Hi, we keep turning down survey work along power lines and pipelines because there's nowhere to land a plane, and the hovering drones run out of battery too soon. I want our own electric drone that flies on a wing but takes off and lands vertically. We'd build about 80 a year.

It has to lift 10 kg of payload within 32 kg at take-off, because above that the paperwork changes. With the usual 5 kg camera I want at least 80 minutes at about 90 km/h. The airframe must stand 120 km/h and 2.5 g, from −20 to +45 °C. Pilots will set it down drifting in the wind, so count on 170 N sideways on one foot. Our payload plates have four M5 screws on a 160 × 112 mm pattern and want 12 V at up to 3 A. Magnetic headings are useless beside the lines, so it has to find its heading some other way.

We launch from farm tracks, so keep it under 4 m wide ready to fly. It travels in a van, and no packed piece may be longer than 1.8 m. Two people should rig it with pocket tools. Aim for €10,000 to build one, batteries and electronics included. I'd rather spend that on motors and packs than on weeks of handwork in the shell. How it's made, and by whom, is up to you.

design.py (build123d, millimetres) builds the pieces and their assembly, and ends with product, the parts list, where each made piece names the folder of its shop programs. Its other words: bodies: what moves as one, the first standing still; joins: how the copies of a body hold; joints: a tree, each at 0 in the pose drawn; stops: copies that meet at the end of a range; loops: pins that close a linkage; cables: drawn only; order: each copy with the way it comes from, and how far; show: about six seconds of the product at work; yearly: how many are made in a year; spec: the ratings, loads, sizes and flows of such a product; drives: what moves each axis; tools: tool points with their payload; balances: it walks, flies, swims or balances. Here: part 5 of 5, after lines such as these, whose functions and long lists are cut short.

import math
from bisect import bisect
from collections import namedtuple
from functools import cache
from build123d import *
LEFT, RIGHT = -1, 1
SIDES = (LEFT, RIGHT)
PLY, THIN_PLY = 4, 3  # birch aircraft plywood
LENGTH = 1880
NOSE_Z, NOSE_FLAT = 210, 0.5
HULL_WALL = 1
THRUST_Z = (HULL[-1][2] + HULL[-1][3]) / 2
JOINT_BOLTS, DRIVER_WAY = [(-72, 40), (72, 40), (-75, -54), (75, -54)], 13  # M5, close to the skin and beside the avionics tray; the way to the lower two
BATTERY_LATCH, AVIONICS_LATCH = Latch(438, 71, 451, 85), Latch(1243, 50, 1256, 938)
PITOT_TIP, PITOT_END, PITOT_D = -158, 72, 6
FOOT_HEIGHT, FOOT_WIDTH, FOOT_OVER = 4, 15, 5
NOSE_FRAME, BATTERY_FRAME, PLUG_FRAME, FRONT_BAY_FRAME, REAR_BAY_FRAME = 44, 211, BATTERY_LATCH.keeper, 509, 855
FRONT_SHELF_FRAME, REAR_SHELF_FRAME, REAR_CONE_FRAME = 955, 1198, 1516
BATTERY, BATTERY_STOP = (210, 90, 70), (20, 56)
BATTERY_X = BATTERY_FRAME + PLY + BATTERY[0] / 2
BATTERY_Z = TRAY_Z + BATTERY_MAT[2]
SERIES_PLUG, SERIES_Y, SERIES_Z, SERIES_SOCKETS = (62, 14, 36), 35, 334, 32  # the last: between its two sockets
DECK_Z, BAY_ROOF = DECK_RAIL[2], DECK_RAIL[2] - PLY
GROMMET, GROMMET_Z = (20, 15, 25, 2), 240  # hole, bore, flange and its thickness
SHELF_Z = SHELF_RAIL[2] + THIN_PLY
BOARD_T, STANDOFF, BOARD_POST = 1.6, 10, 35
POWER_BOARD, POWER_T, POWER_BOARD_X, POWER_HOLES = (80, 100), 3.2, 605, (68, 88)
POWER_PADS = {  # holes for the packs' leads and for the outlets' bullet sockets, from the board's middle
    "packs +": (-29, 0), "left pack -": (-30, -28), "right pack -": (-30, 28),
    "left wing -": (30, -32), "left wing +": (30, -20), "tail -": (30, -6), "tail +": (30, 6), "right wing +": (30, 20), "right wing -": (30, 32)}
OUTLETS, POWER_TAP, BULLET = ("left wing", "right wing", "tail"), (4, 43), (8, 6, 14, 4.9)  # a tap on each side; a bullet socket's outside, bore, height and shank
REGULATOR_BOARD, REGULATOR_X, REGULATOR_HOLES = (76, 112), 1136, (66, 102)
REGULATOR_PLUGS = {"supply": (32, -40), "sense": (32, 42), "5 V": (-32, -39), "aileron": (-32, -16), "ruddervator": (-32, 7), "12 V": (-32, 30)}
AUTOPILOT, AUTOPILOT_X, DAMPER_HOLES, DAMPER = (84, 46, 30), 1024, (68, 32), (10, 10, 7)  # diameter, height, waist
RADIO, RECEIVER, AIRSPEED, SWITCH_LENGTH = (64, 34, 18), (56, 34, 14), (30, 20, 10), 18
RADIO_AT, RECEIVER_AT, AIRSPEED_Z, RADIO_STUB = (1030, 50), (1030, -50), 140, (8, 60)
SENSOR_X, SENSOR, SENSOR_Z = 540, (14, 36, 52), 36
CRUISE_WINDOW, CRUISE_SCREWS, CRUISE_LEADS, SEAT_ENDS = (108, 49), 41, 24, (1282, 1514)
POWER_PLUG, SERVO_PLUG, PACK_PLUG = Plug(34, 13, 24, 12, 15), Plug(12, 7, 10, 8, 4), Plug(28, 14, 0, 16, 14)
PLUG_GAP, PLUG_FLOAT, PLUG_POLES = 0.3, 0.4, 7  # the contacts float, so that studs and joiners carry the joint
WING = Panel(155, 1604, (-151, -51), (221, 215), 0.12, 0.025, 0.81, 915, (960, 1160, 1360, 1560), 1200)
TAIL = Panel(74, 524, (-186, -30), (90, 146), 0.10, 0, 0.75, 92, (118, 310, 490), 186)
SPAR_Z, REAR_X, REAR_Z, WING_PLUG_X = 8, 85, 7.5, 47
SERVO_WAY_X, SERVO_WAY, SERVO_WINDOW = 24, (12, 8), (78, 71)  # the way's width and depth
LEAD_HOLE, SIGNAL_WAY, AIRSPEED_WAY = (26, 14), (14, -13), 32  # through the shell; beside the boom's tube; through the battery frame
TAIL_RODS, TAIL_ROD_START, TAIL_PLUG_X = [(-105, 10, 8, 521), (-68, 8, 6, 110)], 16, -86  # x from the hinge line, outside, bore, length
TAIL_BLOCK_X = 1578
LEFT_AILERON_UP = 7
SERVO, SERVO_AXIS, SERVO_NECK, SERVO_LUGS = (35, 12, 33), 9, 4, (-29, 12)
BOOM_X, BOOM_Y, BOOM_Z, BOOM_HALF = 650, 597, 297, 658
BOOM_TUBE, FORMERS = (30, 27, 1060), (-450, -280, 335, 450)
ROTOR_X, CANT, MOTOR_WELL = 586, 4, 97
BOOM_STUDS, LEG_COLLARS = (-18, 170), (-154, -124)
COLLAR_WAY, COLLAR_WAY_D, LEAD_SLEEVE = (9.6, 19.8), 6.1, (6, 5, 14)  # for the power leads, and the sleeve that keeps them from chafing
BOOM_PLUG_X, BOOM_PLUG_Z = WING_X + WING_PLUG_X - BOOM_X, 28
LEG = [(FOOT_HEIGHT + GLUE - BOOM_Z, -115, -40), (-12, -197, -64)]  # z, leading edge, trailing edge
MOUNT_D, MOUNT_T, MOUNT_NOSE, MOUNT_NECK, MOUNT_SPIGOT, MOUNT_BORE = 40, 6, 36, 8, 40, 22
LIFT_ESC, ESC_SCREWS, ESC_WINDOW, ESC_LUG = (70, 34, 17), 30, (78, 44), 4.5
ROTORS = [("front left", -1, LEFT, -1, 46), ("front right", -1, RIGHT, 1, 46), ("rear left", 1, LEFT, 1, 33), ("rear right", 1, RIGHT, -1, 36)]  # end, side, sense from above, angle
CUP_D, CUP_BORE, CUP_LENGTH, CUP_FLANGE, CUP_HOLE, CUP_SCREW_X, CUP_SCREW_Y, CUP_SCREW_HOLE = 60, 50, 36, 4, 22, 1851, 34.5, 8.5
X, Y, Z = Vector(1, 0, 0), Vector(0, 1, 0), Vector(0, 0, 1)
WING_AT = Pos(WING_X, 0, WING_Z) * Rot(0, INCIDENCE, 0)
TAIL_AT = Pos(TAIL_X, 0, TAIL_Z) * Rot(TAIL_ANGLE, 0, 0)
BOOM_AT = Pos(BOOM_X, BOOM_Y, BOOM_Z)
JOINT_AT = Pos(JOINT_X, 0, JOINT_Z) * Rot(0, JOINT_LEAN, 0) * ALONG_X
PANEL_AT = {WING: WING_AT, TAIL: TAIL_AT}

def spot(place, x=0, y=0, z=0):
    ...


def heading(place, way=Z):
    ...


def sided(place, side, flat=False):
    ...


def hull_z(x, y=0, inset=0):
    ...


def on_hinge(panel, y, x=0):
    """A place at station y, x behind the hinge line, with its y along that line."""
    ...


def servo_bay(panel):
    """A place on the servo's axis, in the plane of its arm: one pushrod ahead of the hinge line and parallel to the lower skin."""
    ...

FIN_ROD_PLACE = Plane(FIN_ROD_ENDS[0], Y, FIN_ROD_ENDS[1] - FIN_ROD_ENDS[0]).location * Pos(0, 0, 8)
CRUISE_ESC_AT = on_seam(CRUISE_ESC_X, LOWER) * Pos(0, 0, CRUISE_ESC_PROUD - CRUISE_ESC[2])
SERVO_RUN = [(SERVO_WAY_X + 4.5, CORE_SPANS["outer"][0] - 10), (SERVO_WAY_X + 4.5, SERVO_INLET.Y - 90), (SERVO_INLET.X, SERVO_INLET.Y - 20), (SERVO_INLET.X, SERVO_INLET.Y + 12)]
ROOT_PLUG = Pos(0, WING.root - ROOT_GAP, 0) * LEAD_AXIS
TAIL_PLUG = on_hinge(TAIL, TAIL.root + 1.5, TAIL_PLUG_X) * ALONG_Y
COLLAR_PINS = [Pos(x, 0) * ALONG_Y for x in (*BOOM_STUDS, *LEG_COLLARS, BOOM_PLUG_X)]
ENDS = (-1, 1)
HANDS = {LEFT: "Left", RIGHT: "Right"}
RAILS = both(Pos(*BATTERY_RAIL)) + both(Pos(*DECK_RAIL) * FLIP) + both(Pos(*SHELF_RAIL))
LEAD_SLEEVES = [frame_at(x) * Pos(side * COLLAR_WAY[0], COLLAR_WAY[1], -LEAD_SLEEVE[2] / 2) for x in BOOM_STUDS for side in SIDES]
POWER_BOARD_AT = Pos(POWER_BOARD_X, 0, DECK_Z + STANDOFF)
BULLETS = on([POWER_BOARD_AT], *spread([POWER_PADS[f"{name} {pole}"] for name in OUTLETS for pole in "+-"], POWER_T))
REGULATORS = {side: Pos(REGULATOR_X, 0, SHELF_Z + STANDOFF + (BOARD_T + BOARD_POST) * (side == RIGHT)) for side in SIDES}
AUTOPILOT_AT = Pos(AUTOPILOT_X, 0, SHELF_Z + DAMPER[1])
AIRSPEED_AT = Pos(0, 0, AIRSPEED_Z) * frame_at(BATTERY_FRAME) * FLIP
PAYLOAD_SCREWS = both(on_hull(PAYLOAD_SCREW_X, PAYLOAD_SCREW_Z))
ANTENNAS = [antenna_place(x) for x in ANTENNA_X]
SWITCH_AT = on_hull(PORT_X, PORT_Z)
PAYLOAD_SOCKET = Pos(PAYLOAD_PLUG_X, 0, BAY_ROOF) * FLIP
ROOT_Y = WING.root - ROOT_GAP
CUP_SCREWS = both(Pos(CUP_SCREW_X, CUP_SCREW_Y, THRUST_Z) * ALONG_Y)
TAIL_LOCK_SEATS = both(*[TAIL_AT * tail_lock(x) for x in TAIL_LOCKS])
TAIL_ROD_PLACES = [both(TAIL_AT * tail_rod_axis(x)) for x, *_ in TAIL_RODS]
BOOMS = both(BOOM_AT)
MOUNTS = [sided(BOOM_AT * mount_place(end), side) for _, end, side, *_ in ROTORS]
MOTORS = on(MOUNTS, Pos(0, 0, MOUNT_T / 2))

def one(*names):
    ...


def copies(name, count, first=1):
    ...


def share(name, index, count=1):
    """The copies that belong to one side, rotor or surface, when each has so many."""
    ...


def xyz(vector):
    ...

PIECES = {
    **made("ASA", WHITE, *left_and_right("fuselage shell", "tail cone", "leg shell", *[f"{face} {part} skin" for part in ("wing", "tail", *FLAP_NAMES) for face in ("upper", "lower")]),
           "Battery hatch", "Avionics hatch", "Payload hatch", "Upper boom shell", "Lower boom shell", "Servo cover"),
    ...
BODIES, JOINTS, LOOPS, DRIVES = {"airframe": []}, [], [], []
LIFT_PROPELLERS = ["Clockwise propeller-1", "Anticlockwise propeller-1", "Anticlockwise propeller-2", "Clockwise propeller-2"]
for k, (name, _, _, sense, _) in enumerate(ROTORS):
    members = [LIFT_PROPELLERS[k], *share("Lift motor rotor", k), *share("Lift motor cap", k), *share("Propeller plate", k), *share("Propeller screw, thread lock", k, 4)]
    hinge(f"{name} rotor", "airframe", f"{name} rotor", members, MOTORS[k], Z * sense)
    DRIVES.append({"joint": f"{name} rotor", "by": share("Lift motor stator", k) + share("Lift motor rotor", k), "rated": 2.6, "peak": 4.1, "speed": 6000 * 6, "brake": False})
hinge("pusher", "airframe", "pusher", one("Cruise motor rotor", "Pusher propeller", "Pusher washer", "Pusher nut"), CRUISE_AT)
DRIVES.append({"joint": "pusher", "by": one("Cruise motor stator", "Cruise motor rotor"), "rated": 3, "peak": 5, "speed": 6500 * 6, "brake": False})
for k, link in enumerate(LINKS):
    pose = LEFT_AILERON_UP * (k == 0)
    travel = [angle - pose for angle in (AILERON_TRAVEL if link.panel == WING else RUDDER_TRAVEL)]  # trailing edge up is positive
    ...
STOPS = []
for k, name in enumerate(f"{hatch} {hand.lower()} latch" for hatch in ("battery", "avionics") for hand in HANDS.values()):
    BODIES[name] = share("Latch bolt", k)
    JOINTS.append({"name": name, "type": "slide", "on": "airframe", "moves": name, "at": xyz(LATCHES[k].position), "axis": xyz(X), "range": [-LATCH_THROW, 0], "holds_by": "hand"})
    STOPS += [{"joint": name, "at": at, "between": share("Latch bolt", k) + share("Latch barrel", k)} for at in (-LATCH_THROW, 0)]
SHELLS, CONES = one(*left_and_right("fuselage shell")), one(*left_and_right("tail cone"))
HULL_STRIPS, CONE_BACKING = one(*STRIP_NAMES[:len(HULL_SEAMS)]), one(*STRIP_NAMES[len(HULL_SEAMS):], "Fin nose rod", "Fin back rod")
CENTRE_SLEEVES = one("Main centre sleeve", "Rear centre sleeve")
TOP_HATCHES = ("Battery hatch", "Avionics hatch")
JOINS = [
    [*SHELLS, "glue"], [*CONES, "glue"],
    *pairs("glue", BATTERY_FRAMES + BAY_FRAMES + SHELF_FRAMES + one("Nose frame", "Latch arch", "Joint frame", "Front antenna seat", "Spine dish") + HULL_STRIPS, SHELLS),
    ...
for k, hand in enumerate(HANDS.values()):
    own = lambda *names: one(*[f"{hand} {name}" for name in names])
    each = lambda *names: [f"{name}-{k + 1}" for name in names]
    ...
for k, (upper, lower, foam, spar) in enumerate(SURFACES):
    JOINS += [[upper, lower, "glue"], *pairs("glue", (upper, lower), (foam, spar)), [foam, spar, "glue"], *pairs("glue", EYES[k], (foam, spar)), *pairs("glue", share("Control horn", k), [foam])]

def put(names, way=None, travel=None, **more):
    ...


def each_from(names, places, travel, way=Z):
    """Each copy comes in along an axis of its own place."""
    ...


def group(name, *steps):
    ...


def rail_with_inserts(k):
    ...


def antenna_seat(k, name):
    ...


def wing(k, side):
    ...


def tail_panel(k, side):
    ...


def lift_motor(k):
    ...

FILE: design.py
def boom(k, side):
    each = lambda name: f"{name}-{k + 1}"
    threaded = sorted(zip((*FORMERS, *BOOM_STUDS, *LEG_COLLARS, BOOM_PLUG_X), share("Boom former", k, 4) + share("Boom collar", k, 2) + share("Leg collar", k, 2) + [each("Plug saddle")]),
                      key=lambda item: abs(item[0]))
    drives = [step for n in (k, k + 2) for up in [heading(MOUNTS[n])] for step in (
        put(lift_motor(n), up, 50), put(share("Lift motor screw, thread lock", n, 4), -up, 40), put(share("Lift controller", n), -up, 30), put(share("Lift controller screw, thread lock", n, 2), -up, 30))]
    return group(
        f"{HANDS[side].lower()} boom", put(f"{HANDS[side]} boom tube-1"), *[put(name, X * math.copysign(1, x), BOOM_TUBE[2] / 2 - abs(x) + 20) for x, name in threaded],
        put(share("Motor mount", k), -X, 50), put(share("Motor mount", k + 2), X, 50), put(share("Collar pin", k, len(COLLAR_PINS)), Y, 40), put(share("Lead sleeve", k, len(LEAD_SLEEVES)), -X, 16),
        *[put(share("Mount pin", n), heading(MOUNTS[n], Y), 35) for n in (k, k + 2)], put(each("Pylon plug"), Z, 20),
        *[put(name, Y * way, 20) for name, way in zip(share("Boom seam strip", k, 2), SIDES)], put(each("Lower boom shell"), -Z, 95), put(each("Upper boom shell"), Z, 50),
        put([each("Front boom stud, thread lock"), each("Rear boom stud, thread lock")], Z, 20),
        *[put(each(f"{hand} leg {part}"), Y * way, 30) for part in ("spar", "shell") for way, hand in HANDS.items()], put(each("Leg foot"), -Z, 15), *drives)


def top_hatch(k, name):
    """Its tongue goes under the shell first, and it swings down with the bolts drawn back."""
    front = (BATTERY_LATCH, AVIONICS_LATCH)[k].tongue
    return [group(name.lower(), put(one(f"{name} bow")), *[put([f"Latch barrel-{n}", f"Latch bolt-{n}"], Z, 20) for n in (2 * k + 1, 2 * k + 2)], put(one(name), Z, 30),
                  put(one(f"{name} tongue"), -Z, 20)),
            put(f"@{name.lower()}", turn={"at": [front, 0, hull_z(front) - HULL_WALL], "axis": [0, -1, 0], "angle": 8}, path=[[8, 0, 8 * (hull_z(front + 1) - hull_z(front)) + 0.6], [20, 0, 150]])]


AFT = heading(JOINT_AT)
ORDER = [
    put("Front bay frame-1"), put(copies("Keel", 2), X, 20), put("Rear bay frame-1", X, 20), put(copies("Longeron", 2), X, 700),
    *[rail_with_inserts(k) for k in range(2, len(RAILS))], put("@rail 3", Y, 20), put("@rail 4", -Y, 20),
    put("Plug frame-1", -X, 280), put(copies("Tray rail", 2), -X, 20), put("Battery frame-1", -X, 30),
    put("Front shelf frame-1", X, 30), put("@rail 5", X, 20), put("@rail 6", X, 20), put("Rear shelf frame-1", X, 20), put(copies("Grommet", 2), Z, 35),
    put("Airspeed sensor-1", -X, 20), put(copies("Airspeed sensor screw", 2), X, 15), put("Battery tray-1", Z, 200),
    put(copies("Battery mat", 2) + one("Battery stop"), Z, 200), put(copies("Series plug", 2), -X, 40),
    *[group(f"{hand.lower()} half", put(f"{hand} hatch rail-1"), put(share("Hatch insert", k), heading(PAYLOAD_SCREWS[k]), 12), put(SHELLS[k], Y * side, 30),
            put(one(f"{hand} battery ledge", f"{hand} avionics ledge"), -Y * side, 30)) for k, (side, hand) in enumerate(HANDS.items())],
    put("@right half", Y, 160), put("Arming switch-1", heading(SWITCH_AT), 25),
    put("Switch nut-1", path=[xyz(heading(SWITCH_AT) * -19), [0, -200, -20]]), put(one("Nose frame", "Latch arch", "Joint frame"), -Y, 160), put("Power socket-1", AFT, 30),
    antenna_seat(0, "Front antenna seat"), *[put(name, path=[[0, 0, -10], [0, -160, -10]]) for name in ("@front antenna seat", "Spine dish-1")],
    put(HULL_STRIPS, -Y, 160), put("@left half", -Y, 160),
    put(CENTRE_SLEEVES, Y, 330), put("Pitot bush-1", -X, 70), put("Pitot tube-1", -X, 100),
    *[step for k, (side, hand) in enumerate(HANDS.items()) for step in (
        put(f"{hand} wing fairing-1", Y * side, 80), put(share("Wing tongue", k, 2) + [f"Power socket-{k + 2}"], Y * side, 40))],

    group("power deck", put("Payload deck-1"), put(copies("Nut pad", 4) + one("Current sensor") + ["Small socket-3"], Z, 10), put(copies("Payload nut", 4) + copies("Standoff", 4), Z, 15),
          put(copies("Deck unit screw", 4) + copies("Case screw", 2), -Z, 15),
          group("power board", put("Power board-1"), put(copies("Bullet socket", len(BULLETS)), Z, 10)), put("@power board", Z, 10), put(copies("Board screw", 4), Z, 15)),
    put("@power deck", -Z, 235), put(copies("Deck washer", 4), -Z, 15), put(copies("Tray screw, lock patch", 4), -Z, 15),
    group("avionics", put("Autopilot-1"), put(copies("Damper", 4), -Z, 10), put("Avionics tray-1", -Z, 10),
          put(copies("Standoff", 4, 5) + one("Radio", "Satellite receiver"), Z, 10), put(copies("Avionics screw", 8) + copies("Case screw", 4, 3), -Z, 15),
          put("Regulator board-1", Z, 10), put(copies("Board post", 4), Z, 15), put("Regulator board-2", Z, 10), put(copies("Board screw", 4, 5), Z, 15)),
    put("@avionics", Z, 150), put(copies("Tray screw, lock patch", 4, 5), Z, 15),

    group("tail cone", put("Right tail cone-1"),
          group("joint ring", put("Tail joint ring-1"), put(copies("Joint insert", 4) + one("Power plug"), -AFT, 30)), put("@joint ring", -Y, 110),
          group("controller seat", put("Controller seat-1"), put(copies("Controller insert", 2), heading(CRUISE_ESC_AT), 25)), put("@controller seat", -Y, 100),
          put(one("Rear cone frame") + CONE_BACKING, -Y, 100),
          group("fin spine", put("Fin rod-1"), put("Tail block-1", heading(FIN_ROD_PLACE), 30), put("Fin foot-1", -heading(FIN_ROD_PLACE), 20)), put("@fin spine", -Y, 80),
          put("Tail end ring-1", -Y, 50), antenna_seat(1, "Rear antenna seat"), put("@rear antenna seat", path=[[0, 0, -10], [0, -100, -10]]), put("Left tail cone-1", -Y, 110),
          put("Cruise controller-1", heading(CRUISE_ESC_AT), 30), put(copies("Cruise controller screw, lock patch", 2), heading(CRUISE_ESC_AT), 30),
          *[step for k, (side, hand) in enumerate(HANDS.items()) for out in [heading(TAIL_ROD_PLACES[0][k])] for step in (
              put(f"{hand} tail stub-1", out, 40), put(share("Tail tongue", k, 2) + share("Small socket", k), out, 25))]),
    put("@tail cone", AFT, 40),
    *[step for k in range(len(JOINT_BOLTS)) for step in (  # each screw comes straight in on its driver, with the washer on it
        group(f"joint screw {k + 1}", put(share("Joint screw, lock patch", k)), put(share("Joint washer", k), AFT, 15)), put(f"@joint screw {k + 1}", path=[xyz(AFT * -110), [0, 0, 200]]))],
    *each_from(copies("Antenna", 2), ANTENNAS, 20),
    group("cruise drive", put("Motor cup-1"), put(one("Cruise motor base", "Cruise motor stator", "Cruise motor rotor") + copies("Cruise motor bearing", 2), X, 20),
          put(copies("Cruise motor screw, thread lock", 4), -X, 50)),
    put("@cruise drive", X, 50), *each_from(copies("Cup screw, lock patch", 2), CUP_SCREWS, 20),

    put(one("Main joiner", "Rear joiner"), Y, 830),
    *[step for k, (side, hand) in enumerate(HANDS.items()) for step in (
        wing(k, side), put(f"@{hand.lower()} wing", Y * side, 520), put(share("Thumb screw, lock patch", k + 1, 2), heading(WING_AT), 20),
        tail_panel(k, side), put(f"@{hand.lower()} tail panel", heading(TAIL_ROD_PLACES[0][k]), 90), put(share("Tail lock screw, lock patch", k, 4), heading(TAIL_LOCK_SEATS[2 * k]), 15),
        boom(k, side), put(f"@{hand.lower()} boom", -Z, 70), put(share("Boom washer", k, 2), Z, 15), put(share("Boom nut", k, 2), Z, 15))],
    *[put(pack, Z, 260) for pack in copies("Battery", 4)], put(copies("Battery strap", 2), in_place="tied"), put(copies("Pack plug", 4), path=[[-20, 0, 0], [0, 0, 150]]),
    *[step for k, name in enumerate(TOP_HATCHES) for step in top_hatch(k, name)], put("Payload hatch-1", -Z, 130), *each_from(copies("Thumb screw, lock patch", 2), PAYLOAD_SCREWS, 20),
    put("Pusher propeller-1", X, 40), put("Pusher washer-1", X, 25), put("Pusher nut-1", X, 25),
    *[step for k, place in enumerate(MOTORS) for up in [heading(place)] for step in (
        put(LIFT_PROPELLERS[k], up, 20), put(share("Propeller plate", k), up, 10), put(share("Propeller screw, thread lock", k, 4), up, 25))],
]

# ---- Leads and hoses
# Their ties, the plugs at the units, at the boards and in the phase leads, the antenna lead's coupler at the tail joint, and their mass of 1 kg are left out

RED, BLACK, GREY, BLUE, HOSE = "red rubber", "black rubber", "grey rubber", "blue rubber", "white rubber"
POLES = {-1: BLACK, 1: RED}
MAIN_LEAD, CRUISE_LEAD, BRANCH_LEAD, PHASE_LEAD = 6, 5, 4.5, 4.5  # silicone leads of 10, 6 and 4 mm2
LOOM, THIN_LEAD = 5, 2.5  # screened multi-core; three thin cores, one of 1 mm2, or coaxial


def lead(d, finish, *corners, side=RIGHT):
    """Straight runs between the corners, with bends of a good three diameters' radius."""
    points = [Vector(x, y * side, z) for x, y, z in corners]
    runs = [b - a for a, b in zip(points, points[1:])]
    through = [(points[0], runs[0])]
    for k, (corner, before, after) in enumerate(zip(points[1:], runs, runs[1:])):
        room = min(before.length * (0.98 if k == 0 else 0.49), after.length * (0.98 if k == len(runs) - 2 else 0.49))
        cut = min(max(3.5 * d * math.tan(math.radians(before.get_angle(after)) / 2), d), room)
        through += [(corner - before.normalized() * cut, before), (corner + after.normalized() * cut, after)]
    return {"d": d, "finish": finish, "through": [["airframe", xyz(at), xyz(way.normalized())] for at, way in through + [(points[-1], runs[-1])]]}


def via(place, *points):
    return [spot(place, *point) for point in points]


def pad(name, z=0):
    return spot(POWER_BOARD_AT, *POWER_PADS[name], POWER_T + z)


def header(side, name, z=0):
    return spot(REGULATORS[side], *REGULATOR_PLUGS[name], BOARD_T + z)


def pilot(end, y, out=0):
    """At the autopilot's front or rear row of sockets."""
    return spot(AUTOPILOT_AT, end * (AUTOPILOT[0] / 2 + out), y, 8)


def to_servo(panel):
    return via(PANEL_AT[panel] * servo_bay(panel), (-16, -52, 1), (-16, -SERVO_NECK - SERVO[2], 1))


def side_leads(side):
    """From one string of packs to the board, and from the board to that side's wing, boom and tail panel."""
    pack_x, plug_x = BATTERY_X - BATTERY[0] / 2, [PLUG_FRAME + (PLY + end * SERIES_PLUG[2]) / 2 for end in ENDS]
    sensor_z, root, wing = DECK_Z + SENSOR_Z, WING_AT * ROOT_PLUG, WING_AT * Pos(WING_PLUG_X, 0, SPAR_Z)
    inner, outer = (SERIES_Y + end * (SERIES_SOCKETS / 2 + PLUG_POLES) for end in ENDS)
    runs = [(MAIN_LEAD, POLES[pole], (pack_x, y, z), (pack_x - 24, y, z), (pack_x - 24, y, SERIES_Z), (plug_x[0] - PLUG_GAP - PACK_PLUG.plug, y, SERIES_Z))
            for layer in (0, 1) for pole in POLES for y, z in [(SERIES_Y + SERIES_SOCKETS * (layer - 0.5) - PLUG_POLES * pole, BATTERY_Z + (layer + 0.5) * BATTERY[2])]]
    runs += [(MAIN_LEAD, RED, (plug_x[1], inner, SERIES_Z), (plug_x[1] + 18, inner, SERIES_Z), (SENSOR_X - 16, 6, sensor_z), *[pad("packs +", z) + Y * MAIN_LEAD / 2 for z in (24, 0)]),
             (MAIN_LEAD, BLACK, (plug_x[1], outer, SERIES_Z), (plug_x[1] + 26, outer, SERIES_Z), (SENSOR_X, 28, SERIES_Z), pad("right pack -", 42), pad("right pack -"))]
    for pole, name in ((-1, "right wing -"), (1, "right wing +")):  # with a loop, so that the deck can be let down by 100 and unplugged
        x, plug, turn = -PLUG_POLES * pole, pad(name, BULLET[2]), 805 + 6 * pole
        runs += [(MAIN_LEAD, POLES[pole], plug, (turn, plug.Y, plug.Z), (turn, 64 + 3 * pole, plug.Z + 7), (spot(root, x).X, 64 + 3 * pole, plug.Z + 7), *via(root, (x, 0, -50), (x, 0, -POWER_PLUG.socket))),
                 (MAIN_LEAD, POLES[pole], spot(root, x, 0, POWER_PLUG.plug), spot(wing, x, BOOM_Y - POWER_PLUG.high / 2))]
    servo_way = [(x, y, SPAR_Z - SERVO_WAY[1] / 2) for x, y in ((SERVO_WAY_X, BOOM_Y - 40), (SERVO_WAY_X, BOOM_Y + 40), *SERVO_RUN[1:3])]
    runs += [(LOOM, GREY, pilot(-1, 18), pilot(-1, 18, 40), (880, 36, 324), (spot(root).X, 36, 324), *via(root, (0, 0, 66 - ROOT_Y), (0, 0, -POWER_PLUG.socket))),
             (THIN_LEAD, GREY, spot(root, 0, 2, POWER_PLUG.plug), *via(wing, (0, 250), (0, BOOM_Y - POWER_PLUG.high / 2))),
             (THIN_LEAD, GREY, spot(root, 0, -2, POWER_PLUG.plug), *via(wing, (0, 200, 4.5), (-16, 300, 4.5)), *via(WING_AT, *servo_way), *to_servo(WING))]
    for end, collars in ((-1, (0, -40, -105, -180, -250)), (1, (145, 190, 230, 260, 305))):
        start, mount = BOOM_PLUG_X + end * POWER_PLUG.wide / 2, BOOM_AT * Pos(end * ROTOR_X, 0) * Rot(-CANT, 0, 0)
        inlet = -end * LIFT_ESC[0] / 2
        for pole in POLES:
            beside = [COLLAR_WAY, COLLAR_WAY, (15, 14.9), (15, 14.9), (6.5, 16.8)] if end < 0 else [COLLAR_WAY, COLLAR_WAY, (8, 18), (6.5, 16.8), (6.5, 16.8)]
            way = [(start, 3.5, 21), (start + 18 * end, 3.5, 21), *[(x, *yz) for x, yz in zip(collars, beside)], (465 * end, 6.5, 16.8), (490 * end, 14, 13), (518 * end, 21, -1)]
            runs.append((BRANCH_LEAD, POLES[pole], *via(BOOM_AT, *[(x, y * pole, z) for x, y, z in way]), *via(mount, (inlet - 13 * end, 15 * pole, -11), (inlet, 12 * pole, -11))))
        way = [(start, 0, 25), (start + 10 * end, 0, 25), (start + 26 * end, 14, 17), (collars[0], 20.4, 0), (collars[3], 20.4, 0), (collars[4], *SIGNAL_WAY), (465 * end, *SIGNAL_WAY),
               (495 * end, 14, -12), (525 * end, 4, -17.5)]
        runs.append((THIN_LEAD, GREY, *via(BOOM_AT, *way), *via(mount, (inlet - 11 * end, 2, -17), (inlet, 0, -14))))
        runs += [(PHASE_LEAD, BLUE, *via(mount, (x, LIFT_ESC[1] / 2, -11), (x, 33, -11), (x, 33, MOUNT_T / 2))) for x in (-5, 0, 5)]
    stub = TAIL_AT * on_hinge(TAIL, TAIL_ROD_START, TAIL_PLUG_X)
    runs += [(THIN_LEAD, GREY, *via(JOINT_AT, (14, 0, POWER_PLUG.plug), (14, 0, 30)), (1375, 34, 340), (REAR_CONE_FRAME + 10, 32, 340), (TAIL_BLOCK_X - 25, 12, 346),
              *via(stub, (-45, 6, 16), (0, 6, 13), (0, 20, 0)), spot(TAIL_AT * TAIL_PLUG, z=-SERVO_PLUG.socket)),
             (THIN_LEAD, GREY, *via(TAIL_AT * TAIL_PLUG, (0, 0, SERVO_PLUG.plug), (0, 0, 46)), *to_servo(TAIL))]
    return [lead(*run, side=side) for run in runs]


def regulator_leads(side):
    """From one fused tap to its regulator board, and from there to the autopilot and to the two servos of that side."""
    at = lambda name, z=0: header(side, name, z)
    tap, root, over = spot(POWER_BOARD_AT, POWER_TAP[0], side * POWER_TAP[1], POWER_T), sided(WING_AT * ROOT_PLUG, side), at("supply", 26).Z
    ahead = REGULATOR_X - REGULATOR_BOARD[0] / 2 - 16
    runs = [(THIN_LEAD, POLES[pole], tap + X * 2.5 * pole, tap + (2.5 * pole, 0, 10 - 1.5 * pole), (900, tap.Y, tap.Z + 10 - 1.5 * pole), (960, -28 + 2.5 * pole, over + 10),
             (ahead, -28 + 2.5 * pole, over + 10 * (side == RIGHT)), at("supply", 26) + Y * 2.5 * pole, at("supply") + Y * 2.5 * pole) for pole in POLES]
    runs += [(THIN_LEAD, POLES[pole], at("5 V") + Y * 1.5 * pole, at("5 V", 20) + Y * 1.5 * pole, (ahead + 4, y - 10, at("5 V", 20).Z), pilot(1, y, 14), pilot(1, y))
             for pole in POLES for y in [-15 + 3.5 * side + 1.5 * pole]]
    runs += [(THIN_LEAD, GREY, at("sense"), at("sense", 22), (ahead + 4, 20, at("sense", 22).Z), pilot(1, 10 + 2 * side, 14), pilot(1, 10 + 2 * side)),
             (THIN_LEAD, GREY, at("aileron"), at("aileron", 22), (ahead, at("aileron").Y, at("aileron", 22).Z), (1040, side * 25, 330), (880, side * 30, 328), (spot(root).X, side * 30, 328),
              *via(root, (0, -4 * side, 66 - ROOT_Y), (0, -4 * side, -POWER_PLUG.socket))),
             (THIN_LEAD, GREY, at("ruddervator"), at("ruddervator", 22), (ahead, 7 + 2 * side, at("ruddervator", 22).Z), (ahead, 7 + 2 * side, 360), (1195, 4 * side, 360),
              *via(JOINT_AT, (2 * side, 4, -48), (2 * side, 4, -POWER_PLUG.socket)))]
    if side == RIGHT:
        runs += [(THIN_LEAD, POLES[pole], at("12 V") + Y * 1.5 * pole, at("12 V", 24) + Y * 1.5 * pole, (1040, 14 + 1.5 * pole, at("12 V", 24).Z), (880, 12 + 1.5 * pole, 318),
                  *via(PAYLOAD_SOCKET, (2 * pole, 0, -42), (2 * pole, 0, -SERVO_PLUG.socket))) for pole in POLES]
    return [lead(*run) for run in runs]


def centre_leads():
    sensor_x, runs = BATTERY_FRAME - AIRSPEED[2] / 2, []
    into_controller = lambda end, y: via(CRUISE_ESC_AT, (end * CRUISE_LEADS, -y, -36), (end * CRUISE_LEADS, -y, 0))
    for pole, name in ((-1, "tail -"), (1, "tail +")):
        y, bundle, plug = PLUG_POLES * pole, (3.2 * pole, GROMMET_Z - 2.2), pad(name, BULLET[2])
        runs += [(MAIN_LEAD, POLES[pole], plug, (870, y, plug.Z), (925, *bundle), (1215, *bundle), *via(JOINT_AT, (y, 0, -48), (y, 0, -POWER_PLUG.socket))),
                 (MAIN_LEAD, POLES[pole], spot(JOINT_AT, y, 0, POWER_PLUG.plug), spot(JOINT_AT, y, 0, 36), *into_controller(-1, y)),
                 (4, HOSE, (PITOT_END, pole, NOSE_Z), (PITOT_END + 25, 4 * pole, NOSE_Z), (160, 4 * pole, AIRSPEED_Z), spot(AIRSPEED_AT, 4 * pole, 0, AIRSPEED[2] + 7))]
    runs += [(CRUISE_LEAD, BLUE, *into_controller(1, y)[::-1], (REAR_CONE_FRAME, y, 330), (TAIL_BLOCK_X - 16, y, 352), (1680, y, 356), (1730, y, 294), (1775, y, 358), (1820, y, THRUST_Z),
              (LENGTH + CUP_FLANGE, y, THRUST_Z)) for y in (-5.5, 0, 5.5)]  # slack enough to draw the motor cup
    radio, receiver = (Pos(*at, SHELF_Z + 7) for at in (RADIO_AT, RECEIVER_AT))
    runs += [
        (LOOM, GREY, pilot(-1, 0), pilot(-1, 0, 55), (pilot(-1, 0, 55).X, 0, GROMMET_Z + 3), (1214, 0, GROMMET_Z + 3), *via(JOINT_AT, (0, 0, -48), (0, 0, -POWER_PLUG.socket))),
        (THIN_LEAD, GREY, *via(JOINT_AT, (0, 0, POWER_PLUG.plug), (0, 0, 36)), *into_controller(-1, 0)),
        *[(THIN_LEAD, GREY, spot(unit, -size[0] / 2), spot(unit, -62), pilot(-1, y, 14), pilot(-1, y)) for unit, size, y in ((radio, RADIO, 12), (receiver, RECEIVER, -12))],
        (THIN_LEAD, GREY, *via(SWITCH_AT, (0, 0, -SWITCH_LENGTH), (0, 0, -SWITCH_LENGTH - 12)), (1130, 90, 245), (1090, 90, SHELF_Z + 16), pilot(1, 20, 16), pilot(1, 20)),
        (THIN_LEAD, GREY, (SENSOR_X, SENSOR[1] / 2, DECK_Z + 15), (SENSOR_X, 60, DECK_Z + 15), (880, 60, DECK_Z + 15), pilot(-1, 8, 45), pilot(-1, 8)),
        (THIN_LEAD, GREY, (sensor_x, AIRSPEED[0] / 2, AIRSPEED_Z), (sensor_x, AIRSPEED_WAY, AIRSPEED_Z), (240, AIRSPEED_WAY, AIRSPEED_Z), (430, 18, 134), (485, 18, 134), (485, 56, 300),
         (880, 56, 300), pilot(-1, 5, 50), pilot(-1, 5)),
        (THIN_LEAD, BLACK, spot(receiver, -18, 0, RECEIVER[2] - 7), spot(receiver, -18, 0, 80), *via(ANTENNAS[0], (0, 0, -45), (0, 0, -14))),
        (THIN_LEAD, BLACK, spot(receiver, 18, 0, RECEIVER[2] - 7), spot(receiver, 18, 0, 82), *via(JOINT_AT, (-15, 40, -50), (-10, 50, 25)), *via(ANTENNAS[1], (0, 0, -40), (0, 0, -14)))]
    return [lead(*run) for run in runs]


def rotors(turns):
    return {f"{name} rotor": 360 * turns for name, *_ in ROTORS}


def controls(roll, pitch, yaw):
    return {"left aileron": -roll - LEFT_AILERON_UP, "right aileron": roll, "left ruddervator": pitch + yaw, "right ruddervator": pitch - yaw}


product = {
    "name": "Hybrid VTOL fixed-wing drone",
    "yearly": 80,
    "pieces": PIECES,
    "bodies": BODIES,
    "joins": JOINS,
    "joints": JOINTS,
    "stops": STOPS,
    "loops": LOOPS,
    "drives": DRIVES,
    "tools": [{"on": "Payload deck-1", "at": [BOOM_X, 0, BAY_ROOF], "payload_kg": 10}],
    "balances": True,  # it flies
    # Rails:
    #   44.4 V, 140 A in hover and 345 A with all five motors at their peak: two strings of two 6S 25 Ah packs. Each pack's plug (the isolator) goes into its string's adapter
    #   with a 200 A fuse, and the strings through the 500 A sensor to the power board. The motors' branches have no fuses: one that blew would drop the aircraft.
    #     Power board - bullet plugs - root plug - pylon plug - two 80 A controllers on each boom - three phase leads to each lift motor (65 A peak).
    #     Power board - bullet plugs - tail joint plug - 120 A controller, limited to 85 A, which is 5 N m - three phase leads to the cruise motor.
    #     Power board - two taps, each with a 5 A fuse - the left and the right regulator board, where a limiter keeps the 60 V converters at 57 V under the clamps' 82 V.
    #   5 V, 3 A, from each regulator board: the autopilot's two supply inputs, and through it radio, satellite receiver, arming switch, airspeed sensor and current sensor.
    #   7.4 V, 5 A, twice from each regulator board: one rail for each servo (2.4 A stalled), through the root and tail joint plugs.
    #   12 V, 3 A, from the right regulator board: the payload socket in the deck. The left board's is spare.
    #   On a regulator board only the two 7.4 V outlets take the same plug, with the same pins: no other lead fits a wrong header.
    # Signals: autopilot outputs 1 to 4 lift controllers, 5 cruise controller, 6 to 9 servos, in the grey looms. Each grey lead has several cores: a servo's has
    # 7.4 V, return and signal, and a sensor's 5 V, return and its data. The controllers sense back-EMF and the servos have potentiometers: there are no encoders,
    # brakes or fans. Each regulator board gives the autopilot 1/19 of the packs' voltage, for its low-battery failsafe.
    # Heading comes from the two satellite antennas, so no current can turn it. The arming switch only frees the outputs: the motors are started by radio, from
    # a distance. The switch, or a stop command by radio, cuts all nine outputs, and a controller stops when its signal ends.
    "cables": [*side_leads(LEFT), *side_leads(RIGHT), *regulator_leads(LEFT), *regulator_leads(RIGHT), *centre_leads()],
    "order": ORDER,
    "show": [
        {"move": controls(20, 24, 0), "seconds": 0.7},
        {"move": controls(-20, -16, 0), "seconds": 0.8},
        {"move": {**rotors(4), **controls(0, 0, 0)}, "seconds": 1.5, "steady": True},
        {"move": {**rotors(8), "pusher": 1440, **controls(0, 12, 0)}, "seconds": 1.5, "steady": True},
        {"move": {**rotors(9), "pusher": 2520, **controls(18, 4, -16)}, "seconds": 0.8, "steady": True},
        {"move": {"pusher": 3600, **controls(-18, 4, 16)}, "seconds": 0.8, "steady": True}],
    "spec": {"size": [None, 2 * 1750, None], "grams": 22000, "volts": 44.4, "celsius": [-20, 45],  # 32 kg at take-off, less the payload
             "loads": [{"on": "Motor mount-1", "newtons": 140, "way": [0, 0, 1], "at": xyz(MOUNTS[0].position)},
                       {"on": "Leg foot-1", "newtons": 170, "way": [0, 1, 0], "at": xyz(spot(BOOMS[0], sum(LEG[0][1:]) / 2, 0, FOOT_HEIGHT / 2 - BOOM_Z))},  # a landing with drift
                       {"on": "Payload deck-1", "newtons": 250, "way": [0, 0, -1], "at": [BOOM_X, 0, BAY_ROOF]}]},  # the payload at 2.5 g
}
